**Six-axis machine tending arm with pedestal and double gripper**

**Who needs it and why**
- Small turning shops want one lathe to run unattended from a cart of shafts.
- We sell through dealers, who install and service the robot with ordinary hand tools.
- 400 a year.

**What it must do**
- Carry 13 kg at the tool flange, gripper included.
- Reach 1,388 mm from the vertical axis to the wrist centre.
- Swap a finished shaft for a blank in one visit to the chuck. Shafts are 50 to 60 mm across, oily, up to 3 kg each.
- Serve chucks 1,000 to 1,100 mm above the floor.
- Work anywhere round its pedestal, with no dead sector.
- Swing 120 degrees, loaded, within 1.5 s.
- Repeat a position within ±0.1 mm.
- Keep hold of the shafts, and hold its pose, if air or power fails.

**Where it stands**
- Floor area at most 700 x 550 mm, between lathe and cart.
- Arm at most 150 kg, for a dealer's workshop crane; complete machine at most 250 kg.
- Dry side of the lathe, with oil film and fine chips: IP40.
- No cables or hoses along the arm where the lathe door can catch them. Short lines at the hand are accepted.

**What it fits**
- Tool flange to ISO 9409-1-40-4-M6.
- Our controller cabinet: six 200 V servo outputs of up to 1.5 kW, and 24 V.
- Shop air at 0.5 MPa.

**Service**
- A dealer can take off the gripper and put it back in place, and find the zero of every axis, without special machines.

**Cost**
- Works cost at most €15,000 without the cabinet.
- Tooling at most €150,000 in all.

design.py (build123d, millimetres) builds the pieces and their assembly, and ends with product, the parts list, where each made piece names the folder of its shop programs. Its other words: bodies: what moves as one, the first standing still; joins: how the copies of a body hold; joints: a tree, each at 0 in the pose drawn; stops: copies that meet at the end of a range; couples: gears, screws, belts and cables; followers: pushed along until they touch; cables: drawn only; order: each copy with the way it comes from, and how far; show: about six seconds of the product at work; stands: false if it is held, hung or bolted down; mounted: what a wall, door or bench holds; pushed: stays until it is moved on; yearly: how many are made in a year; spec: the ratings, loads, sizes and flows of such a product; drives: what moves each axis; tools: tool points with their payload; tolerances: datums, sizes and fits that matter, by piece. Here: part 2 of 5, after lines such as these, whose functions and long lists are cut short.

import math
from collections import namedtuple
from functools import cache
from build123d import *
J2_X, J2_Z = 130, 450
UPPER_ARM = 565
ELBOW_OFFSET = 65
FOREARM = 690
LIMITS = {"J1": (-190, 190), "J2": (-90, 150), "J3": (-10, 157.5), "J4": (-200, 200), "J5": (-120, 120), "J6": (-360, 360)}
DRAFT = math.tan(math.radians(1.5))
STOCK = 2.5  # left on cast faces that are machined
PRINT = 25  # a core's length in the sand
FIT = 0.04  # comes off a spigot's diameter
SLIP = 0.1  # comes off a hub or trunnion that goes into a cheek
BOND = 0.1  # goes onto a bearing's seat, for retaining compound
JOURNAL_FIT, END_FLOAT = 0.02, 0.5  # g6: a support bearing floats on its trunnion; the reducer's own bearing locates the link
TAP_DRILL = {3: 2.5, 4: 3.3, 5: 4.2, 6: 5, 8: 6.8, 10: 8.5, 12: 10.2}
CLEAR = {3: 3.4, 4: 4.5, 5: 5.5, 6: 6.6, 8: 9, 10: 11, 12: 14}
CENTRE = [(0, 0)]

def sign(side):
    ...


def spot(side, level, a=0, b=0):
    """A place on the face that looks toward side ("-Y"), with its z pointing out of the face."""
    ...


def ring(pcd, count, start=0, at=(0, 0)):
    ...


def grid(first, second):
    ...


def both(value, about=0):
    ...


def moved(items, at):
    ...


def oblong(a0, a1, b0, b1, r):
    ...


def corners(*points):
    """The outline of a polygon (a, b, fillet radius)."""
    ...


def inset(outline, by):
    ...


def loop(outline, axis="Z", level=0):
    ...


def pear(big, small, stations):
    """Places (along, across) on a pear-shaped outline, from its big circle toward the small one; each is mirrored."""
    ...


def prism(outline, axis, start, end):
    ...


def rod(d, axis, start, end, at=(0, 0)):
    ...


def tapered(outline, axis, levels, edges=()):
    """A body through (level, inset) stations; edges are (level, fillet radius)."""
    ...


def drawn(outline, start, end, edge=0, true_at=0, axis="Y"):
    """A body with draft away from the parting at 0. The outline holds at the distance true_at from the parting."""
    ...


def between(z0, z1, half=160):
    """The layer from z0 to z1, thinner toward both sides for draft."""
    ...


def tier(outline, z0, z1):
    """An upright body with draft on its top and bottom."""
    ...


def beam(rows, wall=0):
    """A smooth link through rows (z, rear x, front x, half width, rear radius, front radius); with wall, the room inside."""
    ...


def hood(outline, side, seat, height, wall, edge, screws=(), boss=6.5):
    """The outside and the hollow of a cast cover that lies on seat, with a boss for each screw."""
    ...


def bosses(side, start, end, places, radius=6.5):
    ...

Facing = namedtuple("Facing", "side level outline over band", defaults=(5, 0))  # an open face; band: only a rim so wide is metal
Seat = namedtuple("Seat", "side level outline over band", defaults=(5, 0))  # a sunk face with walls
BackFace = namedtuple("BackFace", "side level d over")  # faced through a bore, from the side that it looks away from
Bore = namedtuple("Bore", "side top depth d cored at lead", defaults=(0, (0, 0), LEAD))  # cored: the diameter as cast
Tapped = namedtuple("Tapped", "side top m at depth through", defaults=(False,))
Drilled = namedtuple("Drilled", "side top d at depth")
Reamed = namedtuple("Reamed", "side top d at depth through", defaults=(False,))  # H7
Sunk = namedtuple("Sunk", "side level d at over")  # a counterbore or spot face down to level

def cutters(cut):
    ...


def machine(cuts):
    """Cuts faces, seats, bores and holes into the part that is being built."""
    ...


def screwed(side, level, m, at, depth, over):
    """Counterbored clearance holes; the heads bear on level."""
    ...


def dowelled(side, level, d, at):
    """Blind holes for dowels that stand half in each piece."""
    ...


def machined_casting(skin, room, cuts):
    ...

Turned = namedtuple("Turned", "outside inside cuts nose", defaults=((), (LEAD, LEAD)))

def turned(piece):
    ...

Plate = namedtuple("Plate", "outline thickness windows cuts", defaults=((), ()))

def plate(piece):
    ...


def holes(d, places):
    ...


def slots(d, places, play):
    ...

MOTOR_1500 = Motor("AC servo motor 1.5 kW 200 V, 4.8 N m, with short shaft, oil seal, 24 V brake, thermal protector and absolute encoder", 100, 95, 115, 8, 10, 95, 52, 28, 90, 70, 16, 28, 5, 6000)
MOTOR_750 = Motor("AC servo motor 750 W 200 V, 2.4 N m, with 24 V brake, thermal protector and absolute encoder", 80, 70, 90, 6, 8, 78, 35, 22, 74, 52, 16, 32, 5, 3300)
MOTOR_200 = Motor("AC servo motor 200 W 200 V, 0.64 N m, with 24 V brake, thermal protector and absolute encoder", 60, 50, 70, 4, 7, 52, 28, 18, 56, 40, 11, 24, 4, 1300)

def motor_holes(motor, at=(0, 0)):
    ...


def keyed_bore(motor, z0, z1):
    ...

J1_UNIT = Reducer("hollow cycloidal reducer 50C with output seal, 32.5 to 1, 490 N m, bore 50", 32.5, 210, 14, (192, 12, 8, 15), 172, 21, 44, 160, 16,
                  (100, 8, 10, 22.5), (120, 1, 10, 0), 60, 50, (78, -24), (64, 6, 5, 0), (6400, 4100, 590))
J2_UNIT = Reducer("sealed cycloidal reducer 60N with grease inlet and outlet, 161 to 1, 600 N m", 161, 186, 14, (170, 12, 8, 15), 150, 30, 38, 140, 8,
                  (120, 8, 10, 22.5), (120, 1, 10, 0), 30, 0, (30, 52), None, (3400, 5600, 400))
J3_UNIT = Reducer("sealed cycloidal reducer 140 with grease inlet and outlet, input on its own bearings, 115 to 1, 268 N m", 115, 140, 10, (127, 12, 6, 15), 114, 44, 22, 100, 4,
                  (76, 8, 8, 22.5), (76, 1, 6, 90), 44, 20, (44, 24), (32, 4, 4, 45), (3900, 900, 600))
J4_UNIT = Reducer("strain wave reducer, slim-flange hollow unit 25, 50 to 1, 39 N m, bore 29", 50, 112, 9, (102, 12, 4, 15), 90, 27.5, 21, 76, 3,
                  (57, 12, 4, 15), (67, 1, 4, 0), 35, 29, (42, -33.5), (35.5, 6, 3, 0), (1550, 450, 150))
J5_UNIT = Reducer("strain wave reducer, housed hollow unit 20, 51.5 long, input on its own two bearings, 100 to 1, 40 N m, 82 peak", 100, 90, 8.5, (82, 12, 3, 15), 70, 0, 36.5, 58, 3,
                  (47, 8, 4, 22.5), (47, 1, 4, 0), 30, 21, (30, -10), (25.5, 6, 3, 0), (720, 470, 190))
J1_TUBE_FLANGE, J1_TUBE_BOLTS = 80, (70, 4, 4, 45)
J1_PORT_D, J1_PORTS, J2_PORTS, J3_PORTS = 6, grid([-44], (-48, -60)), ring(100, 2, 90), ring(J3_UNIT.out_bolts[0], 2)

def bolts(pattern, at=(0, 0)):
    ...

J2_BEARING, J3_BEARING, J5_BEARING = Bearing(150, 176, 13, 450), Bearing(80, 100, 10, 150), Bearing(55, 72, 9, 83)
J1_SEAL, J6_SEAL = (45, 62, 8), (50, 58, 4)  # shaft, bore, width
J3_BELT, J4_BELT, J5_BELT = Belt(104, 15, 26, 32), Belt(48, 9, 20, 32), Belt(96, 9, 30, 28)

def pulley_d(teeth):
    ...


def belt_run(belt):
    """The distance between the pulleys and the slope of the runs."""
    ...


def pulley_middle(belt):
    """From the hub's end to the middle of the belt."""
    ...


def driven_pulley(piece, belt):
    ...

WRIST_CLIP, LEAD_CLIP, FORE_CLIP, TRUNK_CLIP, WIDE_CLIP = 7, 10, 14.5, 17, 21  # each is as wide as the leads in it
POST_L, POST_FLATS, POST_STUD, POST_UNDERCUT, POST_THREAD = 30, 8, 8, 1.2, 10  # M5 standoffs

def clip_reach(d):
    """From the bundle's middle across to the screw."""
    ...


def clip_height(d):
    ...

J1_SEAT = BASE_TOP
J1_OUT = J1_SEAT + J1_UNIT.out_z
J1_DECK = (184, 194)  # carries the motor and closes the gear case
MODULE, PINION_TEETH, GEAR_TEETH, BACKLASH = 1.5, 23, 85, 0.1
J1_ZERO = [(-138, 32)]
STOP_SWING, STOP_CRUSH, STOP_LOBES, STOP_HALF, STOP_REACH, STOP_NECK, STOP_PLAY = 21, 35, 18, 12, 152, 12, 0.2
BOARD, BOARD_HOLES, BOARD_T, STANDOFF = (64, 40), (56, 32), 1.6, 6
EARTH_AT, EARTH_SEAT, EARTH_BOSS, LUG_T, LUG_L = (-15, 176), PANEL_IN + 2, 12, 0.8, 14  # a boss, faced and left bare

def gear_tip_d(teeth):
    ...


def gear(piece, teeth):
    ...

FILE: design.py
PINION_Z, PINION_SCREW_Z = J1_DECK[0] + 3, 4
PINION = Turned([(29, 0, 8), (gear_tip_d(PINION_TEETH), 8, 24)], [(MOTOR_1500.shaft + FIT, 0, 24)], [Tapped("+X", 14.5, 4, [(0, PINION_SCREW_Z)], 7, True)])
CENTRE_GEAR = Turned([(90, -2, 0), (gear_tip_d(GEAR_TEETH), 0, 14)], [(J1_UNIT.end[0] + FIT, -2, 0), (J1_UNIT.bore, 0, 14)],
                     screwed("+Z", 8.5, 5, bolts(J1_UNIT.end_bolts), 11, 6))


def make_pinion():
    with BuildPart() as pinion:
        add(gear(PINION, PINION_TEETH))
        add(keyed_bore(MOTOR_1500, *PINION.inside[0][1:])[1], mode=Mode.SUBTRACT)
    return pinion.part


def make_centre_gear():
    return gear(CENTRE_GEAR, GEAR_TEETH)


# ================================================================ shoulder and J2
SKIRT, TURRET_FLOOR = 237, J1_OUT + 15
TURRET = [(0, 0, 131), (62, -30, 96), (40, 0, 119.5), (62, 30, 96)]
TURRET_HALF, TURRET_STEP, TURRET_WALL = 112, 286, 8
FORK = 76  # half the gap between the cheeks
WAIST_RIDGE, WAIST_FRONT, WAIST_TOP, WAIST_SLOPE = -38, 72, 332, 27
FRONT_SLOPE = 50  # clears the upper arm while its buffers give
NEAR_CHEEK = [(J2_X, J2_Z, 119), (64, 345, 82)]
FAR_CHEEK = [(J2_X, J2_Z, 107), (76, 350, 70)]
NEAR_SEAT, FAR_SEAT = -116, 108
NEAR_CHEEK_SCREWS = pear(*NEAR_CHEEK, [(-112, 0), (-54, 98), (62, 98), (171, 58)])
FAR_CHEEK_SCREWS = pear(*FAR_CHEEK, [(-101, 0), (-48, 89), (62, 85), (155, 48)])
J2_AT = (J2_X, J2_Z)
J2_FLANGE_Y, J2_TRUNNION_Y = 92, -86
J2_TRUNNION_D, J2_TRUNNION_BOLTS = 160, (178, 6, 6, 0)
PLUG_SEAT, PLUGS = 2 - TURRET_HALF, grid([J1_PORTS[0][0]], (319, 296))  # J1's grease vent and inlet
GREASE_WEB = oblong(*both(9, J1_PORTS[0][0]), -TURRET_HALF, J1_PORTS[0][1] + 12, 4)  # drilled from the plugs down to the reducer's ports
TURRET_HOLE = [(-23, 304)]
J2_ZERO = ring(204, 1, -30)  # from the axis, in the near cheek and the arm's hub
DOG_SEAT, DOG_TOP, DOG_X = 252, 283, -147
DOG_SCREWS, DOG_DOWELS = grid([DOG_X], both(20)), grid([DOG_X], both(8))  # the dowels take the stop's blow
WAIST_HALF, WAIST_T, WAIST_BEND = 73, 2, 20
WAIST_FLAT_SCREWS, WAIST_SLOPE_SCREWS = grid([5], both(67)), grid([-72], both(52))  # the second from the ridge, down the slope
WAIST_SLOPE_FACE = Pos(WAIST_RIDGE, 0, WAIST_TOP) * Rot(0, -WAIST_SLOPE, 0)
FRONT_SLOPE_FACE = Pos(WAIST_FRONT, 0, WAIST_TOP) * Rot(0, FRONT_SLOPE, 0)
# A pair of buffers stands at each end of J2 and J3. J2's sit in pockets in solid metal, and are met half a degree past the range
J2_BUFFER_D, J3_BUFFER_D, BUFFER_H, BUFFER_STUD = 40, 30, 20, 10
J2_POCKET_D, J2_POST_D = 45, 52  # the pockets leave room to swell; the waist cover seals on the rims of the rear ones' posts
J2_FRONT_Y, J2_REAR_BUFFERS, J2_REAR_SEAT = 40, grid([56], both(53)), WAIST_TOP - 5
J2_FRONT_FACES = [FRONT_SLOPE_FACE * Pos(91, y, -5) for y in both(J2_FRONT_Y)]
J2_REAR_FACES = [Pos(*at, J2_REAR_SEAT) for at in J2_REAR_BUFFERS]
BUFFER_THREAD = Tapped("+Z", 0, 8, CENTRE, BUFFER_STUD + 1.5)
SHOULDER_EARTH_SEAT, SHOULDER_EARTH_AT = J2_TRUNNION_Y - 5, (25, 368)  # a boss, faced and left bare
TRUNK_Y, TRUNK_RISE, SHOULDER_CLIP_AT = -112, 12, (88, 326)  # the harness climbs the near cheek at this angle
SHOULDER_CLIP_Y, SHOULDER_CLIP_SCREW = TRUNK_Y + clip_height(WIDE_CLIP), ring(2 * clip_reach(WIDE_CLIP), 1, 90 + TRUNK_RISE, SHOULDER_CLIP_AT)
SHOULDER_CUTS = [
    Facing("-Z", SKIRT, TURRET, 7, 56),
    Seat("-Z", J1_OUT - 2, [(0, 0, J1_UNIT.out_d / 2 + 8)], 7),
    Bore("-Z", J1_OUT - 2, 2, J1_UNIT.out_d + FIT),
    Drilled("-Z", J1_OUT, CLEAR[10], bolts(J1_UNIT.out_bolts), TURRET_FLOOR - J1_OUT + 3),
    dowelled("-Z", J1_OUT, 10, bolts(J1_UNIT.dowels)),
    Seat("-Z", DOG_SEAT, oblong(-175, -134, *both(50), 9), 6),
    Bore("-Z", J1_OUT, TURRET_FLOOR + STOCK - J1_OUT, J1_TUBE_FLANGE, J1_TUBE_FLANGE - 5),
    BackFace("-Z", TURRET_FLOOR, 119, 6),
    Tapped("-Z", DOG_SEAT, 6, DOG_SCREWS, 15),
    Drilled("-Z", DOG_SEAT, TAP_DRILL[6], DOG_SCREWS, DOG_TOP - DOG_SEAT),
    dowelled("-Z", DOG_SEAT, 10, DOG_DOWELS),
    Reamed("-Z", DOG_SEAT, 6, J1_ZERO, DOG_TOP - DOG_SEAT, True),
    Seat("-Y", NEAR_SEAT, inset(NEAR_CHEEK, -1), 18, 20),
    Seat("-Y", J2_TRUNNION_Y, [(*J2_AT, 98)], 5, 22),
    Bore("-Y", J2_TRUNNION_Y, 10, J2_TRUNNION_D, J2_TRUNNION_D - 5, J2_AT),
    Tapped("-Y", J2_TRUNNION_Y, 6, bolts(J2_TRUNNION_BOLTS, J2_AT), 10, True),
    Tapped("-Y", NEAR_SEAT, 4, NEAR_CHEEK_SCREWS, 12),
    Sunk("-Y", PLUG_SEAT, 20, PLUGS, 4),
    Tapped("-Y", PLUG_SEAT, 10, PLUGS, 10),
    *[Drilled("-Y", PLUG_SEAT, TAP_DRILL[10], [plug], port[1] + 4 - PLUG_SEAT) for plug, port in zip(PLUGS, J1_PORTS)],
    Drilled("-Y", -TURRET_HALF, 4, TURRET_HOLE, 3),
    Sunk("-Y", SHOULDER_EARTH_SEAT, EARTH_BOSS + 3, [SHOULDER_EARTH_AT], STOCK + 0.5),
    Reamed("-Y", J2_TRUNNION_Y - STOCK, 6, moved(J2_ZERO, J2_AT), STOCK - J2_TRUNNION_Y - FORK, True),
    Seat("+Y", FAR_SEAT, inset(FAR_CHEEK, -1), 26, 20),
    Seat("+Y", J2_FLANGE_Y, [(*J2_AT, J2_UNIT.od / 2 + 1)], 17, 24),
    Bore("+Y", J2_FLANGE_Y, J2_FLANGE_Y - FORK, J2_UNIT.body, J2_UNIT.body - 5, J2_AT),
    Tapped("+Y", J2_FLANGE_Y, 8, bolts(J2_UNIT.bolts, J2_AT), J2_FLANGE_Y - FORK, True),
    Tapped("+Y", FAR_SEAT, 4, FAR_CHEEK_SCREWS, 12),
]
# Holes in faces that the spindle doesn't reach, drilled in a jig: (face, holes).
SHOULDER_JIG = [(Pos(0, 0, WAIST_TOP), Tapped("+Z", 0, 4, WAIST_FLAT_SCREWS, 10, True)), (WAIST_SLOPE_FACE, Tapped("+Z", 0, 4, WAIST_SLOPE_SCREWS, 9)),
                *[(face, BUFFER_THREAD) for face in J2_FRONT_FACES + J2_REAR_FACES], (Location(), Tapped("-Y", SHOULDER_CLIP_Y, 5, SHOULDER_CLIP_SCREW, 8)),
                (Location(), Tapped("-Y", SHOULDER_EARTH_SEAT, 4, [SHOULDER_EARTH_AT], 8)),
                *[(Location(), Drilled("-Z", J1_OUT, J1_PORT_D, [port], plug[1] - J1_OUT)) for plug, port in zip(PLUGS, J1_PORTS)]]


def waist_line(drop=0):
    """The top of the turret between the cheeks, as corners from rear to front."""
    rear, front = (WAIST_SLOPE_FACE * Pos(-130, 0, 0)).position, (FRONT_SLOPE_FACE * Pos(150, 0, 0)).position
    return [(rear.X, rear.Z - drop, 0), (WAIST_RIDGE, WAIST_TOP - drop, WAIST_BEND), (WAIST_FRONT - drop / 4, WAIST_TOP - drop, 0), (front.X - drop / 4, front.Z - drop, 0)]


@cache
def shoulder_skin():
    flank = corners((-150, 250, 6), (175, 250, 6), (175, 400, 6), (30, 450, 6), (-8, 356, 70), (-150, 284, 6))
    with BuildPart() as skin:
        add(drawn(flank, -TURRET_HALF, TURRET_HALF))
        add(prism(inset(TURRET, 0.5), "Z", 240, 500), mode=Mode.INTERSECT)
        add(tier(TURRET, SKIRT - 5, TURRET_STEP + 3))
        add(drawn(NEAR_CHEEK, NEAR_SEAT - STOCK, 0, true_at=-NEAR_SEAT))
        add(drawn(FAR_CHEEK, 0, FAR_SEAT + STOCK, true_at=FAR_SEAT))
        add(tier(corners((-163, 0, 150), (-158, -38, 12), (-110, -44, 2), (-110, 44, 2), (-158, 38, 12)), DOG_SEAT - 3.5, DOG_TOP))  # stop lug
    return skin.part


@cache
def shoulder_room():
    line = waist_line()
    gap = prism(corners(*line, (300, line[-1][1], 0), (300, 620, 0), (line[0][0], 620, 0)), "Y", -FORK, FORK)
    under = waist_line(TURRET_WALL + 2)
    with BuildPart() as room:
        add(prism(inset(TURRET, TURRET_WALL), "Z", TURRET_FLOOR + STOCK, WAIST_TOP))
        add(prism(corners(*under[::-1], (under[0][0], 200, 0), (under[-1][0], 200, 0)), "Y", TURRET_WALL - TURRET_HALF, 98), mode=Mode.INTERSECT)
        add(prism(oblong(-88, 61, *both(61), 22), "Z", TURRET_FLOOR + STOCK, WAIST_TOP + 5))  # under the waist cover
        add([prism(GREASE_WEB, "Z", TURRET_FLOOR, WAIST_TOP), *[rod(J2_POST_D, "Z", TURRET_FLOOR, WAIST_TOP, at) for at in J2_REAR_BUFFERS]], mode=Mode.SUBTRACT)
        add(tier([(0, 0, J1_UNIT.od / 2 + 5)], SKIRT - PRINT, J1_SEAT + J1_UNIT.flange + 12))  # the skirt covers the stop's track
        add(rod(J1_UNIT.body + 12, "Z", SKIRT, J1_OUT - 3.5))
        add(rod(J1_TUBE_FLANGE - 5, "Z", J1_OUT - 10, TURRET_FLOOR + 5))
        for outline, side, seat, floor, screws in ((NEAR_CHEEK, "-Y", NEAR_SEAT, J2_TRUNNION_Y, NEAR_CHEEK_SCREWS), (FAR_CHEEK, "+Y", FAR_SEAT, J2_FLANGE_Y, FAR_CHEEK_SCREWS)):
            add(tray(outline, side, floor, seat, screws))
        add([rod(J2_TRUNNION_D - 5, "Y", -100, 0, J2_AT), rod(J2_UNIT.body - 5, "Y", 0, 100, J2_AT), gap])
        add([rod(14, "Y", SHOULDER_CLIP_Y, J2_TRUNNION_Y, SHOULDER_CLIP_SCREW[0]), rod(EARTH_BOSS, "Y", SHOULDER_EARTH_SEAT - STOCK, J2_TRUNNION_Y, SHOULDER_EARTH_AT)], mode=Mode.SUBTRACT)
        add([rod(J2_POCKET_D, "Z", 0, 12).moved(face) for face in J2_FRONT_FACES + J2_REAR_FACES])
    return room.part


def tray(outline, side, floor, seat, screws, boss_d=13, wall=6):
    """The core of a cheek's hollow with its print; floor and seat are as machined."""
    s = sign(side)
    core = tapered(outline, side, [(floor + s * STOCK, wall - 0.5), (seat + s * PRINT, wall + DRAFT * (abs(seat - floor) + PRINT))])
    return core.cut(*[rod(boss_d, side, floor, seat + s * (STOCK - 0.5), at) for at in screws])


def jig_holes(jig):
    return [hole.moved(face) for face, cut in jig for hole in cutters(cut)]


def make_shoulder():
    with BuildPart() as shoulder:
        add(machined_casting(shoulder_skin(), shoulder_room(), SHOULDER_CUTS))
        add(jig_holes(SHOULDER_JIG), mode=Mode.SUBTRACT)
    return shoulder.part


COVER_WALL = 4
PAD_THREAD, PAD_BOSS = 5, 11  # the cable pads' holes are blind, with a boss behind each
SHOULDER_COVER_H, SHOULDER_COVER_GRIP = 22, 15
SHOULDER_PAD = [(52, 352), (85, 352)]
SHOULDER_COVER_CUTS = [
    Facing("+Y", NEAR_SEAT, NEAR_CHEEK, 5, 16),
    *screwed("-Y", NEAR_SEAT - SHOULDER_COVER_GRIP, 4, NEAR_CHEEK_SCREWS, SHOULDER_COVER_GRIP, 8),
    Tapped("-Y", NEAR_SEAT - SHOULDER_COVER_H - 3, 4, SHOULDER_PAD, PAD_THREAD),
]
REDUCER_COVER_H, REDUCER_COVER_GRIP = 38, 31
REDUCER_COVER_CUTS = [Facing("-Y", FAR_SEAT, FAR_CHEEK, 5, 16), *screwed("+Y", FAR_SEAT + REDUCER_COVER_GRIP, 4, FAR_CHEEK_SCREWS, REDUCER_COVER_GRIP, 8)]


def pad(places, side, start, top, radius=7):
    return tapered([(*p, radius) for p in places], side, [(start, -0.1 * abs(top - start)), (top, 0)], [(top, 1.5)])


def behind_pads(top, places):
    return bosses("-Y", top + PAD_BOSS, top, places, 4.5)


def ramp(points, axis="X"):
    return prism(corners(*[(*p, 0) for p in points]), axis, -300, 300)


def shoulder_cover_casting():
    outside, hollow = hood(NEAR_CHEEK, "-Y", NEAR_SEAT, SHOULDER_COVER_H, COVER_WALL, 6, NEAR_CHEEK_SCREWS)
    top = NEAR_SEAT - SHOULDER_COVER_H
    bevel = ramp([(top - 1, 310), (top - 10, 250), (top + 10, 250)])  # the lower tip falls toward the turret
    return outside.cut(bevel).fuse(pad(SHOULDER_PAD, "-Y", top + 1, top - 3)), hollow.cut(bevel.moved(Pos(0, COVER_WALL, 0)), *behind_pads(top - 3, SHOULDER_PAD))


def make_shoulder_cover():
    return machined_casting(*shoulder_cover_casting(), SHOULDER_COVER_CUTS)


def reducer_cover_casting():
    return hood(FAR_CHEEK, "+Y", FAR_SEAT, REDUCER_COVER_H, COVER_WALL, 8, FAR_CHEEK_SCREWS, 6)


def make_reducer_cover():
    return machined_casting(*reducer_cover_casting(), REDUCER_COVER_CUTS)


WAIST_RUN, WAIST_TIP_R = 84, 28  # down the slope from the ridge
WAIST_NOTCH = (*[c - J2_POCKET_D / 2 for c in J2_REAR_BUFFERS[1]], J2_POCKET_D / 2)  # x, y and radius, round the rear buffers


def make_waist_cover():
    tip = (WAIST_SLOPE_FACE * Pos(-WAIST_RUN - 10, 0, 0)).position
    under = corners((tip.X, 250, 0), (WAIST_FRONT + 10, 250, 0), (WAIST_FRONT + 10, WAIST_TOP, 0), (WAIST_RIDGE, WAIST_TOP, WAIST_BEND), (tip.X, tip.Z, 0))
    with BuildPart() as cover:
        add(prism([(a, b, r + WAIST_T) for a, b, r in under], "Y", -WAIST_HALF, WAIST_HALF))
        add(prism(under, "Y", -WAIST_HALF, WAIST_HALF), mode=Mode.SUBTRACT)
        add(prism(oblong(-WAIST_RUN, 300, *both(WAIST_HALF + 0.01), WAIST_TIP_R), "Z", -60, 20).moved(WAIST_SLOPE_FACE), mode=Mode.INTERSECT)
        add(prism(oblong(-200, WAIST_FRONT, *both(100), 0), "Z", 290, 400), mode=Mode.INTERSECT)
        add(jig_holes([(face, Drilled("+Z", WAIST_T, CLEAR[4], cut.at, 3)) for face, cut in SHOULDER_JIG[:2]]), mode=Mode.SUBTRACT)
        add([prism(oblong(WAIST_NOTCH[0], 100, *sorted((s * WAIST_NOTCH[1], s * 100)), WAIST_NOTCH[2]), "Z", WAIST_TOP - 1, WAIST_TOP + 5) for s in (-1, 1)], mode=Mode.SUBTRACT)
    return cover.part


# The dog's tooth reaches down beside the base's rim, where it meets the trailing stop.
DOG_TOOTH, DOG_BODY = 17, DOG_SEAT - SKIRT
DOG = Plate(oblong(*both(11, DOG_X), *both(27), 3), DOG_BODY + DOG_TOOTH,
            cuts=[*[Seat("-Z", DOG_TOOTH, oblong(*both(25, DOG_X), *both(15, y), 11), DOG_TOOTH) for y in both(STOP_HALF + 15)],
                  *screwed("-Z", DOG_TOOTH + 6, 6, DOG_SCREWS, DOG_BODY - 6, 7), dowelled("+Z", DOG_BODY + DOG_TOOTH, 10, DOG_DOWELS)])


def make_stop_dog():
    return plate(DOG)


J1_TUBE_END = J1_DECK[0] - 6 - J1_OUT
J1_TUBE = Turned([(J1_SEAL[0], J1_TUBE_END, 0), (J1_TUBE_FLANGE - FIT, 0, 4)], [(39, J1_TUBE_END, 4)],
                 [Drilled("+Z", 4, CLEAR[4], bolts(J1_TUBE_BOLTS), 4)], (1.75, 6.5))  # its nose opens the seal's lip, to ISO 6194


def make_j1_cable_tube():
    return turned(J1_TUBE)


def trunnion(bearing, bore, spigot, reach, flange_d, flange_t, pattern):
    """A hollow stub axle that lies on z = 0; reach is the distance to its bearing."""
    low = -reach - bearing.width
    steps = [(bearing.bore - JOURNAL_FIT, low, END_FLOAT - reach), (bearing.bore + 3.5, END_FLOAT - reach, 2 - reach), (spigot - SLIP, 2 - reach, 0), (flange_d, 0, flange_t)]
    return Turned(steps, [(bore, low, flange_t)], [Drilled("+Z", flange_t, CLEAR[pattern[2]], bolts(pattern), flange_t)])


# ================================================================ upper arm and J3
HUB_R, HUB_HALF, ARM_WALL = 108, 72, 7
ARM_ROWS = [(0, -102, 103, 70, 18, 16), (110, -101, 87, 70, 22, 16), (220, -98, 66, 71, 38, 16), (330, -96, 44, 77, 44, 16), (440, -94, 28, 78, 44, 16)]
ELBOW_FORK, CROTCH = 58, 430
J3_AT, J3_LEAN = (0, UPPER_ARM), 11  # the belt leans back from the link
J3_MOTOR_AT = ring(2 * belt_run(J3_BELT)[0], 1, -90 - J3_LEAN, J3_AT)[0]
BELT_CHEEK = [(*J3_AT, 94), (*J3_MOTOR_AT, 64)]
CABLE_CHEEK = [(*J3_AT, 76), (-22, 350, 54)]
BELT_SEAT, CABLE_SEAT, CHEEK_FLOOR = -84, 80, 66
CHEEK_BOSS = 10  # round each cover screw; slim, so that the wall feeds it
BELT_CHEEK_SCREWS = pear(*BELT_CHEEK, [(-87, 0), (4, 87), (127, 67.5), (244.5, 0)])
CABLE_CHEEK_SCREWS = pear(*CABLE_CHEEK, [(-70, 0), (10, 69), (140, 55.5), (264, 0)])
J2_OUT_Y = J2_FLANGE_Y + J2_UNIT.flange - J2_UNIT.out_z
J2_MOTOR_Y, J2_SCREW_Y, J3_PLATE_Y = J2_OUT_Y - 24, J2_OUT_Y - 12, -62
J3_HUB_D, J3_HUB_BOLTS, J3_HUB_DOWELS = 108, (121, 12, 5, 0), (121, 1, 6, 15)
J3_TRUNNION_D, J3_TRUNNION_BOLTS = 86, (100, 4, 5, 45)
J3_PLATE_OUTLINE = corners((-54, -22, 11), (-30, -46, 11), (30, -46, 11), (54, -22, 11), (54, 45, 11), (-54, 45, 11))
J3_PLATE_SCREWS = grid(both(48), both(13))
ARM_PADS, ARM_PAD_X = (144, 225, 303), -101  # cable fixing pads on the back
# J2's rear buffers meet a low pad on the arm's back. Behind it, and behind the place that the front buffers meet, a rib crosses the hollow
J2_REAR_LEVER, J2_FRONT_RIB_Z = J2_X - J2_REAR_BUFFERS[0][0], 160
J2_PAD = oblong(J2_REAR_SEAT + BUFFER_H + 1 - J2_Z, -80, *both(J2_BUFFER_D / 2 - 1, J2_REAR_LEVER), 3)
J2_RIBS = [oblong(-110, -72, *both(11, J2_REAR_LEVER), 5), oblong(40, 90, *both(11, J2_FRONT_RIB_Z), 5)]
# J3 ends 1 degree past its range: forward with a block under the neck, backward with the elbow block's heel; ribs carry both pairs of buffers
J3_BLOCK_X, J3_BLOCK_Z, J3_HEEL_SLOPE, J3_HEEL_AT, J3_FRONT_Y, J3_REAR_Y = 24, 251, 19.7, (-51, -83), 20, 41
J3_FRONT_FACE = Pos(0, 0, UPPER_ARM) * Rot(0, LIMITS["J3"][1] + 1, 0) * Pos(J3_BLOCK_X + BUFFER_H, 0, J3_BLOCK_Z) * Rot(0, -90, 0)
J3_HEEL = Rot(0, J3_HEEL_SLOPE, 0) * Pos(J3_HEEL_AT[0], 0, J3_HEEL_AT[1])
J3_REAR_FACE = Pos(0, 0, UPPER_ARM) * Rot(0, LIMITS["J3"][0] - 1, 0) * J3_HEEL * Pos(0, 0, -BUFFER_H)
J3_FRONT_FACES, J3_REAR_FACES = ([face * Pos(0, y, 0) for y in both(half)] for face, half in ((J3_FRONT_FACE, J3_FRONT_Y), (J3_REAR_FACE, J3_REAR_Y)))
J3_ZERO = [(45, 45)]  # from the axis, in the far cheek and the elbow block
GUIDE_SCREWS = grid(both(5), [60])
HUB_HOLE = Drilled("-X", ARM_PAD_X, 8, [(40, 46)], 3.5)  # a blind hole in the back, by the hub
ARM_CLIP_AT = (2, 432)
ARM_WINDOW = [(-38, 334, 24), (-12, 338, 27), (-12, 362, 31), (*J3_MOTOR_AT, 31)]  # in the far cheek, for the harness and the J3 motor's end
ARM_CUTS = [
    Facing("-Y", BELT_SEAT, BELT_CHEEK, 5, 16),
    Seat("-Y", -HUB_HALF, [(0, 0, HUB_R + 1)], 5, 30),
    Bore("-Y", -HUB_HALF, J2_BEARING.width, J2_BEARING.od + BOND, 168),
    Seat("-Y", J2_MOTOR_Y, [(0, 0, 67.5)], 4, 34),
    Bore("-Y", J2_MOTOR_Y, 6, MOTOR_1500.pilot, 74),
    *screwed("-Y", J2_SCREW_Y, 10, bolts(J2_UNIT.out_bolts), J2_OUT_Y - J2_SCREW_Y + 3, J2_SCREW_Y - J2_MOTOR_Y + 3),
    Tapped("-Y", J2_MOTOR_Y, 8, motor_holes(MOTOR_1500), 15),
    Tapped("-Y", J2_MOTOR_Y, 4, GUIDE_SCREWS, 9),
    Reamed("-Y", -HUB_HALF, 6, J2_ZERO, 10),
    Seat("-Y", -CHEEK_FLOOR, [(*J3_AT, 68)], 4, 20),
    Bore("-Y", -CHEEK_FLOOR, CHEEK_FLOOR - ELBOW_FORK, J3_HUB_D, J3_HUB_D - 5, J3_AT),
    Seat("-Y", J3_PLATE_Y, moved(inset(J3_PLATE_OUTLINE, -1.5), J3_MOTOR_AT), J3_PLATE_Y - BELT_SEAT, 20),
    Tapped("-Y", -CHEEK_FLOOR, 5, bolts(J3_HUB_BOLTS, J3_AT), CHEEK_FLOOR - ELBOW_FORK, True),
    Reamed("-Y", -CHEEK_FLOOR, 6, bolts(J3_HUB_DOWELS, J3_AT), CHEEK_FLOOR - ELBOW_FORK, True),
    Tapped("-Y", BELT_SEAT, 4, BELT_CHEEK_SCREWS, 11),
    Facing("+Y", CABLE_SEAT, CABLE_CHEEK, 5, 16),
    Seat("+Y", HUB_HALF, [(0, 0, HUB_R + 1)], 5, 74),
    Bore("+Y", HUB_HALF, HUB_HALF - J2_OUT_Y, J2_UNIT.out_d + FIT, 74),
    dowelled("+Y", J2_OUT_Y, 10, bolts(J2_UNIT.dowels)),
    Seat("+Y", CHEEK_FLOOR, [(*J3_AT, 57)], 4, 20),
    Bore("+Y", CHEEK_FLOOR, CHEEK_FLOOR - ELBOW_FORK, J3_TRUNNION_D, J3_TRUNNION_D - 5, J3_AT),
    Tapped("+Y", CHEEK_FLOOR, 5, bolts(J3_TRUNNION_BOLTS, J3_AT), CHEEK_FLOOR - ELBOW_FORK, True),
    Reamed("+Y", CHEEK_FLOOR + STOCK, 6, moved(J3_ZERO, J3_AT), CHEEK_FLOOR + STOCK - ELBOW_FORK, True),
    Tapped("+Y", CABLE_SEAT, 4, CABLE_CHEEK_SCREWS, 11),
]
ARM_JIG = [*[(face, BUFFER_THREAD) for face in J3_FRONT_FACES + J3_REAR_FACES], (Location(), HUB_HOLE),
           (Location(), Tapped("-Y", J3_PLATE_Y, 5, moved(J3_PLATE_SCREWS, J3_MOTOR_AT), 19.5, True)),
           (Location(), Tapped("+Y", CHEEK_FLOOR + STOCK, 5, moved([ARM_CLIP_AT], (clip_reach(TRUNK_CLIP), 0)), 11, True))]


def elbow_gap():
    return corners((-130, CROTCH, 8), (10, CROTCH, 8), (46, 334, 8), (130, 334, 8), (130, 700, 8), (-130, 700, 8))


def j3_posts():
    """They carry the rear buffers; each stands on the fork's floor against a cheek, and a rib joins them."""
    posts = [prism(oblong(*both(17), -44, 0, 2), "Y", *both(ELBOW_FORK - J3_REAR_Y)).moved(face) for face in J3_REAR_FACES]
    return [*posts, prism(oblong(*both(10), -44, -8, 3), "Y", -J3_REAR_Y, J3_REAR_Y).moved(J3_REAR_FACE)]


@cache
def upper_arm_skin():
    with BuildPart() as skin:
        add(beam(ARM_ROWS))
        add(drawn([(0, 0, HUB_R)], -HUB_HALF - STOCK, HUB_HALF + STOCK, true_at=HUB_HALF))
        add(drawn(BELT_CHEEK, BELT_SEAT - STOCK, 0, true_at=-BELT_SEAT))
        add(drawn(CABLE_CHEEK, 0, CABLE_SEAT + STOCK, true_at=CABLE_SEAT))
        add([drawn(oblong(ARM_PAD_X, -85, z - 5, z + 5, 3.5), -30, 30) for z in ARM_PADS])
        add(drawn(J2_PAD, -68, 68, 2, true_at=J2_REAR_BUFFERS[1][1]))
        add(drawn(oblong(*both(17), -14, 0, 2), -40, 40, 2, true_at=J3_FRONT_Y).moved(J3_FRONT_FACE))
        add(j3_posts())
    return skin.part

@cache
def upper_arm_room():
    with BuildPart() as room:
        add(beam(ARM_ROWS, ARM_WALL))
        add(prism(inset(elbow_gap(), -6), "Y", -90, 90), mode=Mode.SUBTRACT)
        add([prism(inset(BELT_CHEEK, -1), "Y", -90, J3_PLATE_Y + 10), prism(inset(CABLE_CHEEK, -1), "Y", ELBOW_FORK, 90)], mode=Mode.SUBTRACT)
        add([rod(2 * HUB_R - 3, "Y", -90, -52), rod(2 * HUB_R - 3, "Y", HUB_HALF - 12, 90)], mode=Mode.SUBTRACT)
        add(rod(2 * (HUB_R - ARM_WALL), "Y", -52, HUB_HALF - 12))
        add(rod(152, "Y", J2_MOTOR_Y - STOCK, HUB_HALF), mode=Mode.SUBTRACT)  # the wall between motor and reducer
        add([*[prism(rib, "Y", -90, 90) for rib in J2_RIBS], prism(oblong(*both(12), -40, 0, 5), "Y", -90, 90).moved(J3_FRONT_FACE)], mode=Mode.SUBTRACT)
        add(tapered([(0, 0, 84)], "Y", [(-40, -0.5), (-HUB_HALF - PRINT, 1)]))
        add(tapered([(0, 0, 38)], "Y", [(J2_MOTOR_Y - 10, -0.5), (HUB_HALF + PRINT, 1.2)]))
        add(tray(BELT_CHEEK, "-Y", -CHEEK_FLOOR, BELT_SEAT, BELT_CHEEK_SCREWS, CHEEK_BOSS))
        add(tray(CABLE_CHEEK, "+Y", CHEEK_FLOOR, CABLE_SEAT, CABLE_CHEEK_SCREWS, CHEEK_BOSS))
        add(prism(moved(corners((-42, -30, 5), (-30, -43, 5), (30, -43, 5), (42, -30, 5), (42, 42, 9), (-42, 42, 9)), J3_MOTOR_AT), "Y", -75, -40))  # the motor's window
        add(prism(ARM_WINDOW, "Y", 40, 75))
        add([rod(J3_HUB_D - 5, "Y", -75, 0, J3_AT), rod(J3_TRUNNION_D - 5, "Y", 0, 75, J3_AT)])
        add(drawn(elbow_gap(), -ELBOW_FORK, ELBOW_FORK, true_at=ELBOW_FORK))
        add(j3_posts(), mode=Mode.SUBTRACT)
    return room.part


def make_upper_arm():
    with BuildPart() as arm:
        add(machined_casting(upper_arm_skin(), upper_arm_room(), ARM_CUTS))
        add(jig_holes(ARM_JIG), mode=Mode.SUBTRACT)
    return arm.part


ELBOW_DOME = [(17, 0.45), (19.3, 1), (21.1, 2.5), (22, 4.7)], [(22, 4.7), (23.9, 17.5), (25.5, 30.3), (26.9, 43.1), (28, 56)]  # edge and crown: height, inset
ELBOW_COVER_GRIP = 11
ELBOW_PADS = [pear(*BELT_CHEEK, [(66, 49), (93, 49)])[k::2] for k in (0, 1)]
ELBOW_PAD_Y = BELT_SEAT - 30
ELBOW_COVER_CUTS = [
    Facing("+Y", BELT_SEAT, BELT_CHEEK, 5, 16),
    *screwed("-Y", BELT_SEAT - ELBOW_COVER_GRIP, 4, BELT_CHEEK_SCREWS[-1:], ELBOW_COVER_GRIP, 12),
    *screwed("-Y", BELT_SEAT - 16, 4, BELT_CHEEK_SCREWS[:-1], 16, 9),
    Tapped("-Y", ELBOW_PAD_Y, 4, ELBOW_PADS[0] + ELBOW_PADS[1], PAD_THREAD),
]
CABLE_COVER_H = 22
CABLE_COVER_CUTS = [Facing("-Y", CABLE_SEAT, CABLE_CHEEK, 5, 16), *screwed("+Y", CABLE_SEAT + 11, 4, CABLE_CHEEK_SCREWS, 11, 12)]


def dome(wall):
    edge, crown = ([(BELT_SEAT - h + wall, by + wall) for h, by in rows] for rows in ELBOW_DOME)
    side = tapered(BELT_CHEEK, "Y", [(BELT_SEAT + STOCK + bool(wall), wall - 0.1 - 0.1 * bool(wall)), edge[0]])
    facet = ramp([(BELT_SEAT - 30 + wall, 385), (BELT_SEAT - 40, 300), (BELT_SEAT - 10 + wall, 300)])
    return side.fuse(*[Solid.make_loft([loop(inset(BELT_CHEEK, by), "Y", y) for y, by in rows]) for rows in (edge, crown)]).cut(facet)


def elbow_cover_casting():
    outside = dome(0).fuse(*[pad(places, "-Y", BELT_SEAT - 21, ELBOW_PAD_Y) for places in ELBOW_PADS])
    return outside, dome(COVER_WALL).cut(*bosses("-Y", BELT_SEAT + 5, BELT_SEAT - 28, BELT_CHEEK_SCREWS), *behind_pads(ELBOW_PAD_Y, ELBOW_PADS[0] + ELBOW_PADS[1]))


def make_elbow_cover():
    return machined_casting(*elbow_cover_casting(), ELBOW_COVER_CUTS)


def cable_cover_casting():
    return hood(CABLE_CHEEK, "+Y", CABLE_SEAT, CABLE_COVER_H, COVER_WALL, 12, CABLE_CHEEK_SCREWS, 6)


def make_cable_cover():
    return machined_casting(*cable_cover_casting(), CABLE_COVER_CUTS)


def motor_plate(outline, thickness, motor, screws, m):
    """The slots let the belt be tensioned, by a spring balance on an eye in the M4 hole."""
    eye = Tapped("+Z", thickness, 4, [(0, -motor.pilot / 2 - 5)], thickness, True)
    return Plate(outline, thickness, [*slots(CLEAR[m], screws, 1), *holes(motor.pilot + 0.3, CENTRE)], [Tapped("+Z", thickness, motor.m, motor_holes(motor), thickness, True), eye])


def output_hub(unit, spigot, reach, flange_d, flange_t, bore, pattern, dowels, grip, ports=()):
    """Joins a reducer's output, which lies on z = 0, to the outside of a cheek."""
    top = reach + flange_t
    return Turned([(spigot - SLIP, -2, reach), (flange_d, reach, top)], [(unit.out_d + FIT, -2, 0), (bore, 0, top)],
                  [*screwed("+Z", grip, unit.out_bolts[2], bolts(unit.out_bolts), grip, top - grip + 1), Drilled("+Z", top, CLEAR[pattern[2]], bolts(pattern), flange_t),
                   Reamed("+Z", top, dowels[2], bolts(unit.dowels), top, True), Reamed("+Z", top, dowels[2], bolts(dowels), flange_t, True), *[Drilled("+Z", top, 7, ports, top)] * bool(ports)])


def quill_pulley(unit, belt, middle, grip):
    """A driven pulley that reaches through a cheek to the reducer's input, which lies on z = 0."""
    z0, z1 = both(belt.width / 2 + 1, middle)
    return Turned([(unit.bore - FIT, -3, 0), (unit.end[0] - 2, 0, z0), (pulley_d(belt.driven_teeth), z0, z1)], [(8, -3, z1)],
                  screwed("+Z", grip, unit.end_bolts[2], bolts(unit.end_bolts), grip, z1 - grip + 1))


ELBOW_HALF, J3_SEAT_Y = 55, -32
J3_OUT_Y = J3_SEAT_Y - J3_UNIT.out_z
J3_PULLEY_Y = J3_PLATE_Y - 9
J3_BELT_Y = J3_PULLEY_Y - pulley_middle(J3_BELT)
J2_TRUNNION = trunnion(J2_BEARING, 138, J2_TRUNNION_D, -J2_TRUNNION_Y - HUB_HALF, 192, 8, J2_TRUNNION_BOLTS)
J3_TRUNNION = trunnion(J3_BEARING, 66, J3_TRUNNION_D, CHEEK_FLOOR - ELBOW_HALF, 112, 6, J3_TRUNNION_BOLTS)
J3_HUB = output_hub(J3_UNIT, J3_HUB_D, CHEEK_FLOOR + J3_OUT_Y, 133, 6, 48, J3_HUB_BOLTS, J3_HUB_DOWELS, 10, J3_PORTS)
J3_PULLEY = quill_pulley(J3_UNIT, J3_BELT, J3_SEAT_Y - J3_UNIT.end[1] - J3_BELT_Y, 34)
J3_PLATE = motor_plate(J3_PLATE_OUTLINE, 6, MOTOR_750, J3_PLATE_SCREWS, 5)


# The guide turns with the arm and carries the harness through the gap between the J2 motor's brake and the trunnion
GUIDE_WAY = [(x, z, 9.7) for angle in both(7, 90) for x, z in ring(114, 1, angle)]
GUIDE_MOUTH, GUIDE_END, GUIDE_WALL, GUIDE_FOOT, GUIDE_PLAY = -95, -65, 1.5, 4, 0.3


def make_j2_cable_guide():
    brake, floor, inside = MOTOR_1500.brake_d + 2 * GUIDE_PLAY, MOTOR_1500.frame / 2 + GUIDE_PLAY, GUIDE_WAY[0][0] + GUIDE_WAY[0][2]
    with BuildPart() as guide:
        add(rod(brake + 5, "Y", GUIDE_MOUTH, GUIDE_END))  # collar
        add(prism(oblong(-brake, 0, *both(27), 0), "Y", GUIDE_MOUTH, GUIDE_END), mode=Mode.SUBTRACT)  # open where it passes the motor's sockets
        add(prism(inset(GUIDE_WAY, -GUIDE_WALL), "Y", GUIDE_MOUTH, GUIDE_END))
        add(prism(oblong(*both(inside + 3.5), floor, floor + 14, 2), "Y", GUIDE_MOUTH, J2_MOTOR_Y))  # channel, with the foot at its end
        add(prism(oblong(*both(inside + 0.5), floor + 2, floor + 20, 1), "Y", GUIDE_END, J2_MOTOR_Y - GUIDE_FOOT), mode=Mode.SUBTRACT)
        add(tapered(GUIDE_WAY, "Y", [(GUIDE_MOUTH, -0.7), (GUIDE_MOUTH + 3, 0), (-36, 0)]), mode=Mode.SUBTRACT)
        add(rod(brake, "Y", GUIDE_MOUTH, GUIDE_END), mode=Mode.SUBTRACT)
        machine([Drilled("+Y", J2_MOTOR_Y, CLEAR[4], GUIDE_SCREWS, GUIDE_FOOT)])
    return guide.part


def make_j2_trunnion():
    return turned(J2_TRUNNION)


def make_j3_trunnion():
    return turned(J3_TRUNNION)


def make_j3_hub():
    return turned(J3_HUB)


def make_j3_pulley():
    return driven_pulley(J3_PULLEY, J3_BELT)


def make_j3_motor_plate():
    return plate(J3_PLATE)


# ================================================================ elbow block and J4
ELBOW_PROFILE = [(0, 0, 84), (-98, 70, 28), (-72, -5, 55)]
ELBOW_LUG, ELBOW_LUG_HALF = [(60, -21, 18), (94, -33, 11)], 22  # takes a cable tie's base; it passes between the rear buffers
NECK_END, NECK_TOP, NECK_BOTTOM, ELBOW_WALL = 270, -126, -5, 6
NECK_ROWS = [(-10, -129, -20, 52, 14, 14), (60, -129, -2.5, 53, 14, 14), (130, -129, -1.5, 55.5, 15, 14), (205, -129, -1.5, 61.5, 19, 16), (280, -129, -1.5, 63, 22, 20)]
CREASE_AT, CREASE_RUN, CREASE_FALL = (-88, 98), 0.35, 0.04  # a crease runs down each side of the neck; below it the side falls in
NECK_PAD = oblong(NECK_TOP - 6, NECK_TOP + 4, 240, 262, 2)
J4_AT = (-ELBOW_OFFSET, 0)
J4_SEAT = 253
J4_OUT = J4_SEAT + J4_UNIT.out_z
J4_MOTOR_X = belt_run(J4_BELT)[0] - ELBOW_OFFSET
J4_BELT_Z = J4_SEAT + J4_UNIT.end[1] - 8.5
J4_MOTOR_Z = J4_BELT_Z - pulley_middle(J4_BELT) - 5
SADDLE_T, SADDLE_EAR, SADDLE_LEG, SHIM = 12, 11, 24, 1  # the ears run down beside the motor; shims under them set the belt's tension
SADDLE_HOLES = grid(both(38.5), (SADDLE_T / 2, SADDLE_LEG + SADDLE_T / 2))
SADDLE_SCREWS = moved(SADDLE_HOLES, (0, J4_MOTOR_Z - SADDLE_LEG))
LID_OUTLINE, LID_T = oblong(*both(38), 2, 232, 8), 2
LID_SCREWS = grid(both(31), (10, 112, 224))
BELLY_END = 230
BELLY_OUTLINE = oblong(*both(50), 86, BELLY_END, 18)
BELLY_SCREWS = grid(both(41), (98, BELLY_END - 12))
J3_BLOCK = oblong(NECK_BOTTOM - 5, J3_BLOCK_X, *both(15, J3_BLOCK_Z), 4)
J4_ZERO_X, J4_ZERO_Y = -19, -63  # from the axis; a hole on each side of the seam takes the gauge
ELBOW_POST_X, ELBOW_POST = POST_L + clip_height(TRUNK_CLIP) - ELBOW_OFFSET, (clip_reach(TRUNK_CLIP), 82)
ELBOW_JIG = [Tapped("-X", ELBOW_POST_X, 5, [ELBOW_POST], 10)]
ELBOW_CUTS = [
    Seat("-Y", J3_SEAT_Y, [(0, 0, J3_UNIT.od / 2 + 1.5)], 4, 20),
    Bore("-Y", J3_SEAT_Y, 12, J3_UNIT.body, J3_UNIT.body - 5),
    Tapped("-Y", J3_SEAT_Y, 6, bolts(J3_UNIT.bolts), 12, True),
    Tapped("-Y", -ELBOW_LUG_HALF, 5, [ELBOW_LUG[1][:2]], 10),
    Reamed("-Y", J4_ZERO_Y, 4, [(J4_ZERO_X - ELBOW_OFFSET, NECK_END - 7)], 6),
    Bore("+Y", ELBOW_HALF, J3_BEARING.width, J3_BEARING.od + BOND, 93),
    Reamed("+Y", ELBOW_HALF, 6, J3_ZERO, 8),
    Facing("+Z", NECK_END, oblong(-129, -2, *both(63), 22), 7),
    Seat("+Z", J4_SEAT, [(*J4_AT, J4_UNIT.od / 2 + 0.5)], NECK_END - J4_SEAT + 1, 20),
    Bore("+Z", J4_SEAT, 15, J4_UNIT.body, J4_UNIT.body - 5, J4_AT),
    Tapped("+Z", J4_SEAT, 4, bolts(J4_UNIT.bolts, J4_AT), 10),
    Seat("-X", NECK_TOP, oblong(*both(62), -36, 237, 11), 5),
    Tapped("-X", NECK_TOP, 4, LID_SCREWS, 8, True),
    Seat("+X", NECK_BOTTOM, oblong(*both(70), 85, BELLY_END + 2, 11), 5),
    Tapped("+X", NECK_BOTTOM, 4, BELLY_SCREWS + SADDLE_SCREWS, 13),
]


def neck_facets(wall=0):
    """What comes off both sides of the neck, below the crease; with wall, off the room inside."""
    sections = []
    for z, _, _, half, _, _ in NECK_ROWS:
        crease = CREASE_AT[0] + CREASE_RUN * (z - CREASE_AT[1])
        side = [(x, half - wall - CREASE_FALL * (x - crease), 0) for x in (-140, 10)]
        sections.append(loop(corners(*side, (10, 80, 0), (-140, 80, 0)), "Z", z))
    facet = Solid.make_loft(sections)
    return [facet, facet.mirror(Plane.XZ)]


@cache
def elbow_block_skin():
    with BuildPart() as skin:
        add(beam(NECK_ROWS))
        add(neck_facets(), mode=Mode.SUBTRACT)
        add(between(-6, NECK_END + 4), mode=Mode.INTERSECT)
        add(drawn(ELBOW_PROFILE, -ELBOW_HALF, ELBOW_HALF, 4))
        add(drawn(ELBOW_LUG, -ELBOW_LUG_HALF, ELBOW_LUG_HALF, 2))
        add([drawn(J3_BLOCK, -40, 40, 2), drawn(NECK_PAD, -36, 36, 1.5)])
    return skin.part


@cache
def elbow_block_room():
    with BuildPart() as room:
        add(beam(NECK_ROWS, ELBOW_WALL))
        add(neck_facets(ELBOW_WALL), mode=Mode.SUBTRACT)
        add(prism(oblong(NECK_TOP + 8, NECK_BOTTOM - 11, 30, J4_SEAT - 15, 0), "Y", -70, 70), mode=Mode.INTERSECT)
        add(prism(inset(ELBOW_PROFILE, ELBOW_WALL + 2), "Y", -46, 46))
        add([rod(163, "Y", -70, J3_SEAT_Y + 12), rod(140, "Y", 41, 70)], mode=Mode.SUBTRACT)  # seats of the reducer and the bearing
        add(prism(oblong(*both(11), 0, 25, 5), "Y", -70, 70).moved(J3_HEEL), mode=Mode.SUBTRACT)  # a rib behind the heel
        add(rod(J3_UNIT.body - 5, "Y", -40, 0))
        add(tapered([(0, 0, 75.5)], "Y", [(J3_SEAT_Y - STOCK, 0), (-ELBOW_HALF - PRINT, 1.2)]))
        add(tapered([(0, 0, 47)], "Y", [(30, 0), (ELBOW_HALF + PRINT, 1.3)]))
        add(rod(J4_UNIT.body - 5, "Z", 225, 262, J4_AT))
        add(tier([(*J4_AT, 53.5)], J4_SEAT + 1.5, NECK_END + PRINT))
        add(drawn(oblong(NECK_TOP - PRINT, -105, 18, 216, 6), -24, 24))  # under the lid
        add(drawn(oblong(-30, NECK_BOTTOM + PRINT, 90, BELLY_END - 9, 6), -33, 33))  # the J4 motor's window
        add(rod(13, "X", ELBOW_POST_X, NECK_BOTTOM - 5, ELBOW_POST), mode=Mode.SUBTRACT)
    return room.part


def make_elbow_block():
    return machined_casting(elbow_block_skin(), elbow_block_room(), ELBOW_CUTS + ELBOW_JIG)


LID = Plate(LID_OUTLINE, LID_T, holes(CLEAR[4], LID_SCREWS))


def make_elbow_lid():
    return plate(LID)


BELLY_H, BELLY_GRIP = 38, 21
BELLY_CUTS = [Facing("-X", NECK_BOTTOM, BELLY_OUTLINE, 5, 18), *screwed("+X", NECK_BOTTOM + BELLY_GRIP, 4, BELLY_SCREWS, BELLY_GRIP, BELLY_H - BELLY_GRIP)]


def j4_motor_cover_casting():
    return hood(BELLY_OUTLINE, "+X", NECK_BOTTOM, BELLY_H, 3.5, 15, BELLY_SCREWS)


def make_j4_motor_cover():
    return machined_casting(*j4_motor_cover_casting(), BELLY_CUTS)


EAR_X = NECK_BOTTOM + SHIM - J4_MOTOR_X
SADDLE_H = SADDLE_LEG + SADDLE_T
SADDLE_SIDE = [(30, 29.5, 3), (EAR_X + SADDLE_EAR, 29.5, 4.2), (EAR_X + SADDLE_EAR, 44, 1), (EAR_X, 44, 1), (EAR_X, 29.5, 4.2), (-30, 29.5, 3)]
SADDLE = Plate(corners(*SADDLE_SIDE, *[(x, -y, r) for x, y, r in SADDLE_SIDE[::-1]]), SADDLE_H,
               cuts=[Bore("+Z", SADDLE_H, SADDLE_T, MOTOR_200.pilot), Tapped("+Z", SADDLE_H, 4, motor_holes(MOTOR_200), SADDLE_T, True),
                     Seat("-Z", SADDLE_LEG, oblong(*both(43), *both(MOTOR_200.frame / 2 + 1), 11), SADDLE_LEG),
                     Drilled("+X", EAR_X + SADDLE_EAR, CLEAR[4], SADDLE_HOLES, SADDLE_EAR)])
J4_PULLEY = Turned([(45, -2, 3), (pulley_d(J4_BELT.driven_teeth), 3, 14)], [(J4_UNIT.end[0] + FIT, -2, 0), (J4_UNIT.bore, 0, 14)],
                   [Drilled("+Z", 14, CLEAR[3], bolts(J4_UNIT.end_bolts), 14)])
# The steel hub is bolted and dowelled to the forearm's end from behind, and then to the reducer from inside the forearm.
J4_HUB_D, J4_HUB_L, J4_WEB, J4_HUB_BORE, J4_TUBE_BOLTS = 104, 18, 14, 74, (38, 3, 3, 0)
J4_HUB_BOLTS, J4_HUB_DOWELS, J4_HUB_SEAT = (90, 12, 5, 15), (90, 1, 4, 0), 3.5
FORE_SCREW_Z, FORE_SCREW_R = 283, 55.5  # the cross screw on the near side locks the hub in its bore
SIDES = ("+X", "+Y", "-X", "-Y")
J4_HUB = Turned([(J4_HUB_D - SLIP, -2, J4_HUB_L)], [(J4_UNIT.out_d + FIT, -2, 0), (27 + FIT, 0, J4_WEB), (J4_HUB_BORE, J4_WEB, J4_HUB_L)],
                [Drilled("+Z", J4_WEB, CLEAR[4], bolts(J4_UNIT.out_bolts), J4_WEB), Tapped("+Z", J4_WEB, 3, bolts(J4_TUBE_BOLTS), 8),
                 *screwed("-Z", J4_HUB_SEAT, 5, bolts(J4_HUB_BOLTS), J4_HUB_L - J4_HUB_SEAT, J4_HUB_SEAT + 3),
                 dowelled("-Z", 0, 4, bolts(J4_UNIT.dowels)), dowelled("+Z", J4_HUB_L, 4, bolts(J4_HUB_DOWELS)),
                 Tapped("-Y", -J4_HUB_D / 2, 8, [(0, FORE_SCREW_Z - J4_OUT)], 12.5)])
J4_TUBE = Turned([(27, -88, 0), (45, 0, 3)], [(23, -88, 3)], [Drilled("+Z", 3, CLEAR[3], bolts(J4_TUBE_BOLTS), 3)])


def make_j4_motor_saddle():
    return plate(SADDLE)


def make_j4_pulley():
    return driven_pulley(J4_PULLEY, J4_BELT)


def make_j4_hub():
    return turned(J4_HUB)


def make_j4_cable_tube():
    return turned(J4_TUBE)


# ================================================================ forearm and J5
FORE_START, FORE_WALL, FORE_SIDE, WRIST_FORK = 272, 5, 58, 48
FORE_ROWS = [(262, -63.5, 63.5, 63, 22, 26), (360, -62, 62, 61.5, 20, 26), (458, -60, 60, 59.5, 18, 26)]
J5_AT = (0, FOREARM)
FORE_PROFILE = [(-51, 448, 8), (51, 448, 8), (*J5_AT, 57)]
FORE_HOOD = [(-47, 467, 11), (47, 467, 11), (*J5_AT, 56.5)]
FORE_FLANGE_SCREWS, FORE_HOOD_SCREWS = grid(both(50), [448]), grid(both(50), [605]) + [(0, FOREARM + 50)]
J5_MOTOR_AT = (0, FOREARM - belt_run(J5_BELT)[0])
J5_PLATE_Y = -55
# The J5 reducer goes in from the near side: its flange lies on the cheek, and its output is screwed to a wall inside the wrist housing
J5_FLANGE_Y = -FORE_SIDE - J5_UNIT.flange
J5_OUT_Y = J5_FLANGE_Y + J5_UNIT.out_z
J5_TRUNNION_D, J5_TRUNNION_BOLTS = 62, (71, 4, 4, 45)
J5_PLATE_OUTLINE, J5_PLATE_SCREWS = oblong(*both(44), *both(35), 9), grid(both(38), both(20))
HAND_BOARD_AT = (14, 556)
HAND_PLUGS = {"trunk": ((25.5, 0), 0), "valves": ((0, -13.5), -90), "switches": ((0, 13.5), 90)}  # side entry: place, and the way that the mouth looks
HAND_BOARD_SCREWS = grid(both(BOARD_HOLES[1] / 2, HAND_BOARD_AT[0]), both(BOARD_HOLES[0] / 2, HAND_BOARD_AT[1]))
VALVE_SEAT, VALVE_START, VALVE_END = -57, 500, 580
FORE_BELLY_PAD = oblong(54, 64, 495, 568, 3)  # a raised pad on the underside, opposite the valves
FORE_BELLY_CORE = oblong(40, 56.5, 501, 562, 4)  # hollows the pad from inside
VALVE_OUTLINE = oblong(*both(22), VALVE_START, VALVE_END, 8)
VALVE_COVER_SCREWS, VALVE_SCREWS = grid([0], (VALVE_START + 7, VALVE_END - 7)), grid([0], (520, 560))
# Behind J4 the harness lies in a loose coil, which opens and closes as the forearm turns; a clip on the near wall holds its end
COIL_R, COIL_PITCH, COIL_TURNS, COIL_END = 34, 22, 2.25, 388
FORE_CLIP_Y, FORE_CLIP_SCREW, FORE_WINDOW_Z = -COIL_R - clip_height(FORE_CLIP), (0, COIL_END + clip_reach(FORE_CLIP)), 380
# The J6 motor's flying leads end in two plugs on the far cheek, under its cover; a clip holds them between plugs and wrist
# The power and the encoder coupler differ in size, pins and key, so neither plug goes into the other's socket
WRIST_LEADS_AT, COUPLER, ENCODER_COUPLER, COUPLER_EAR, COUPLER_EAR_T = (-31, 598), (10, 34, 9), (9, 28, 7), 9, 2
COUPLERS_AT = grid(both(COUPLER[0] / 2 + 0.5, WRIST_LEADS_AT[0]), [553])
COUPLER_SCREWS = grid(both(COUPLER[0] / 2 + 0.5 + COUPLER_EAR, WRIST_LEADS_AT[0]), [COUPLERS_AT[0][1]])
SWITCH_HOLES = grid(both(11.6), [VALVE_START + 9])  # the grippers' switch leads pass behind the manifold
J5_ZERO = [(44, 0)]  # from the axis, in the far cheek and the wrist housing
# One lid closes the way to the clip, on the far side; the other, in the fork, the way to the J4 output's screws
FORE_LID_OUTLINE, FORE_LID_SCREWS, FORE_LID_SEAT, FORK_FLOOR = oblong(*both(38), *both(46), 7), grid(both(31), both(39)), 58.5, 608
FORE_LID_FACES = [spot("+Y", FORE_LID_SEAT, 0, FORE_WINDOW_Z), spot("+Z", FORK_FLOOR)]
FORE_JIG = [Tapped("+Y", FORE_CLIP_Y, 5, [FORE_CLIP_SCREW], 8), Tapped("+Z", FORK_FLOOR, 4, FORE_LID_SCREWS, FORE_WALL, True)]
FORE_CUTS = [
    Facing("-Z", FORE_START, oblong(*both(63), *both(63), 22), 7),
    Bore("-Z", FORE_START, J4_HUB_L + 2, J4_HUB_D, 70),
    Tapped("-Z", J4_OUT + J4_HUB_L, 5, bolts(J4_HUB_BOLTS), 11.5),
    dowelled("-Z", J4_OUT + J4_HUB_L, 4, bolts(J4_HUB_DOWELS)),
    *[cut for side in ("-Y", "+Y") for cut in (Seat(side, sign(side) * FORE_SIDE, oblong(*both(72), 438, FOREARM + 70, 11), 5),
                                              Tapped(side, sign(side) * FORE_SIDE, 4, FORE_FLANGE_SCREWS, 10),
                                              Tapped(side, sign(side) * FORE_SIDE, 4, FORE_HOOD_SCREWS, 10, True))],
    Seat("-Y", J5_PLATE_Y, moved(inset(J5_PLATE_OUTLINE, -2), J5_MOTOR_AT), 9, 20),
    Tapped("-Y", J5_PLATE_Y, 4, moved(J5_PLATE_SCREWS, J5_MOTOR_AT), 8, True),
    Bore("-Y", -FORE_SIDE, FORE_SIDE - WRIST_FORK, J5_UNIT.body, J5_UNIT.body - 5, J5_AT),
    Tapped("-Y", -FORE_SIDE, 3, bolts(J5_UNIT.bolts, J5_AT), FORE_SIDE - WRIST_FORK, True),
    *screwed("-Y", -FORE_SCREW_R, 8, [(0, FORE_SCREW_Z)], 5, 9),
    Reamed("-Y", J4_ZERO_Y, 4, [(J4_ZERO_X, FORE_SCREW_Z)], 6),
    Bore("+Y", FORE_SIDE, FORE_SIDE - WRIST_FORK, J5_TRUNNION_D, J5_TRUNNION_D - 5, J5_AT),
    Tapped("+Y", FORE_SIDE, 4, bolts(J5_TRUNNION_BOLTS, J5_AT), FORE_SIDE - WRIST_FORK, True),
    Tapped("+Y", FORE_SIDE, 3, HAND_BOARD_SCREWS + COUPLER_SCREWS, 10, True),
    Tapped("+Y", FORE_SIDE, 5, moved([WRIST_LEADS_AT], (clip_reach(WRIST_CLIP), 0)), 6, True),
    Reamed("+Y", FORE_SIDE, 4, moved(J5_ZERO, J5_AT), FORE_SIDE - WRIST_FORK, True),
    Seat("+Y", FORE_LID_SEAT, moved(inset(FORE_LID_OUTLINE, -1.5), (0, FORE_WINDOW_Z)), 4, 24),
    Tapped("+Y", FORE_LID_SEAT, 4, moved(FORE_LID_SCREWS, (0, FORE_WINDOW_Z)), 8, True),
    Seat("-X", VALVE_SEAT, inset(VALVE_OUTLINE, -2), 6),
    Tapped("-X", VALVE_SEAT, 4, VALVE_COVER_SCREWS + VALVE_SCREWS, 8, True),
    Drilled("-X", VALVE_SEAT, 5, SWITCH_HOLES, 8),
]


def wrist_gap():
    return corners((-90, 570, 8), (-42, FORK_FLOOR, 8), (42, FORK_FLOOR, 8), (90, 570, 8), (90, 780, 8), (-90, 780, 8))


@cache
def forearm_skin():
    with BuildPart() as skin:
        add(beam(FORE_ROWS))
        add(between(FORE_START - 4, 456), mode=Mode.INTERSECT)
        add(drawn(FORE_PROFILE, -FORE_SIDE - STOCK, FORE_SIDE + STOCK, true_at=FORE_SIDE))
        add(drawn(FORE_BELLY_PAD, -22, 22, 2))
    return skin.part
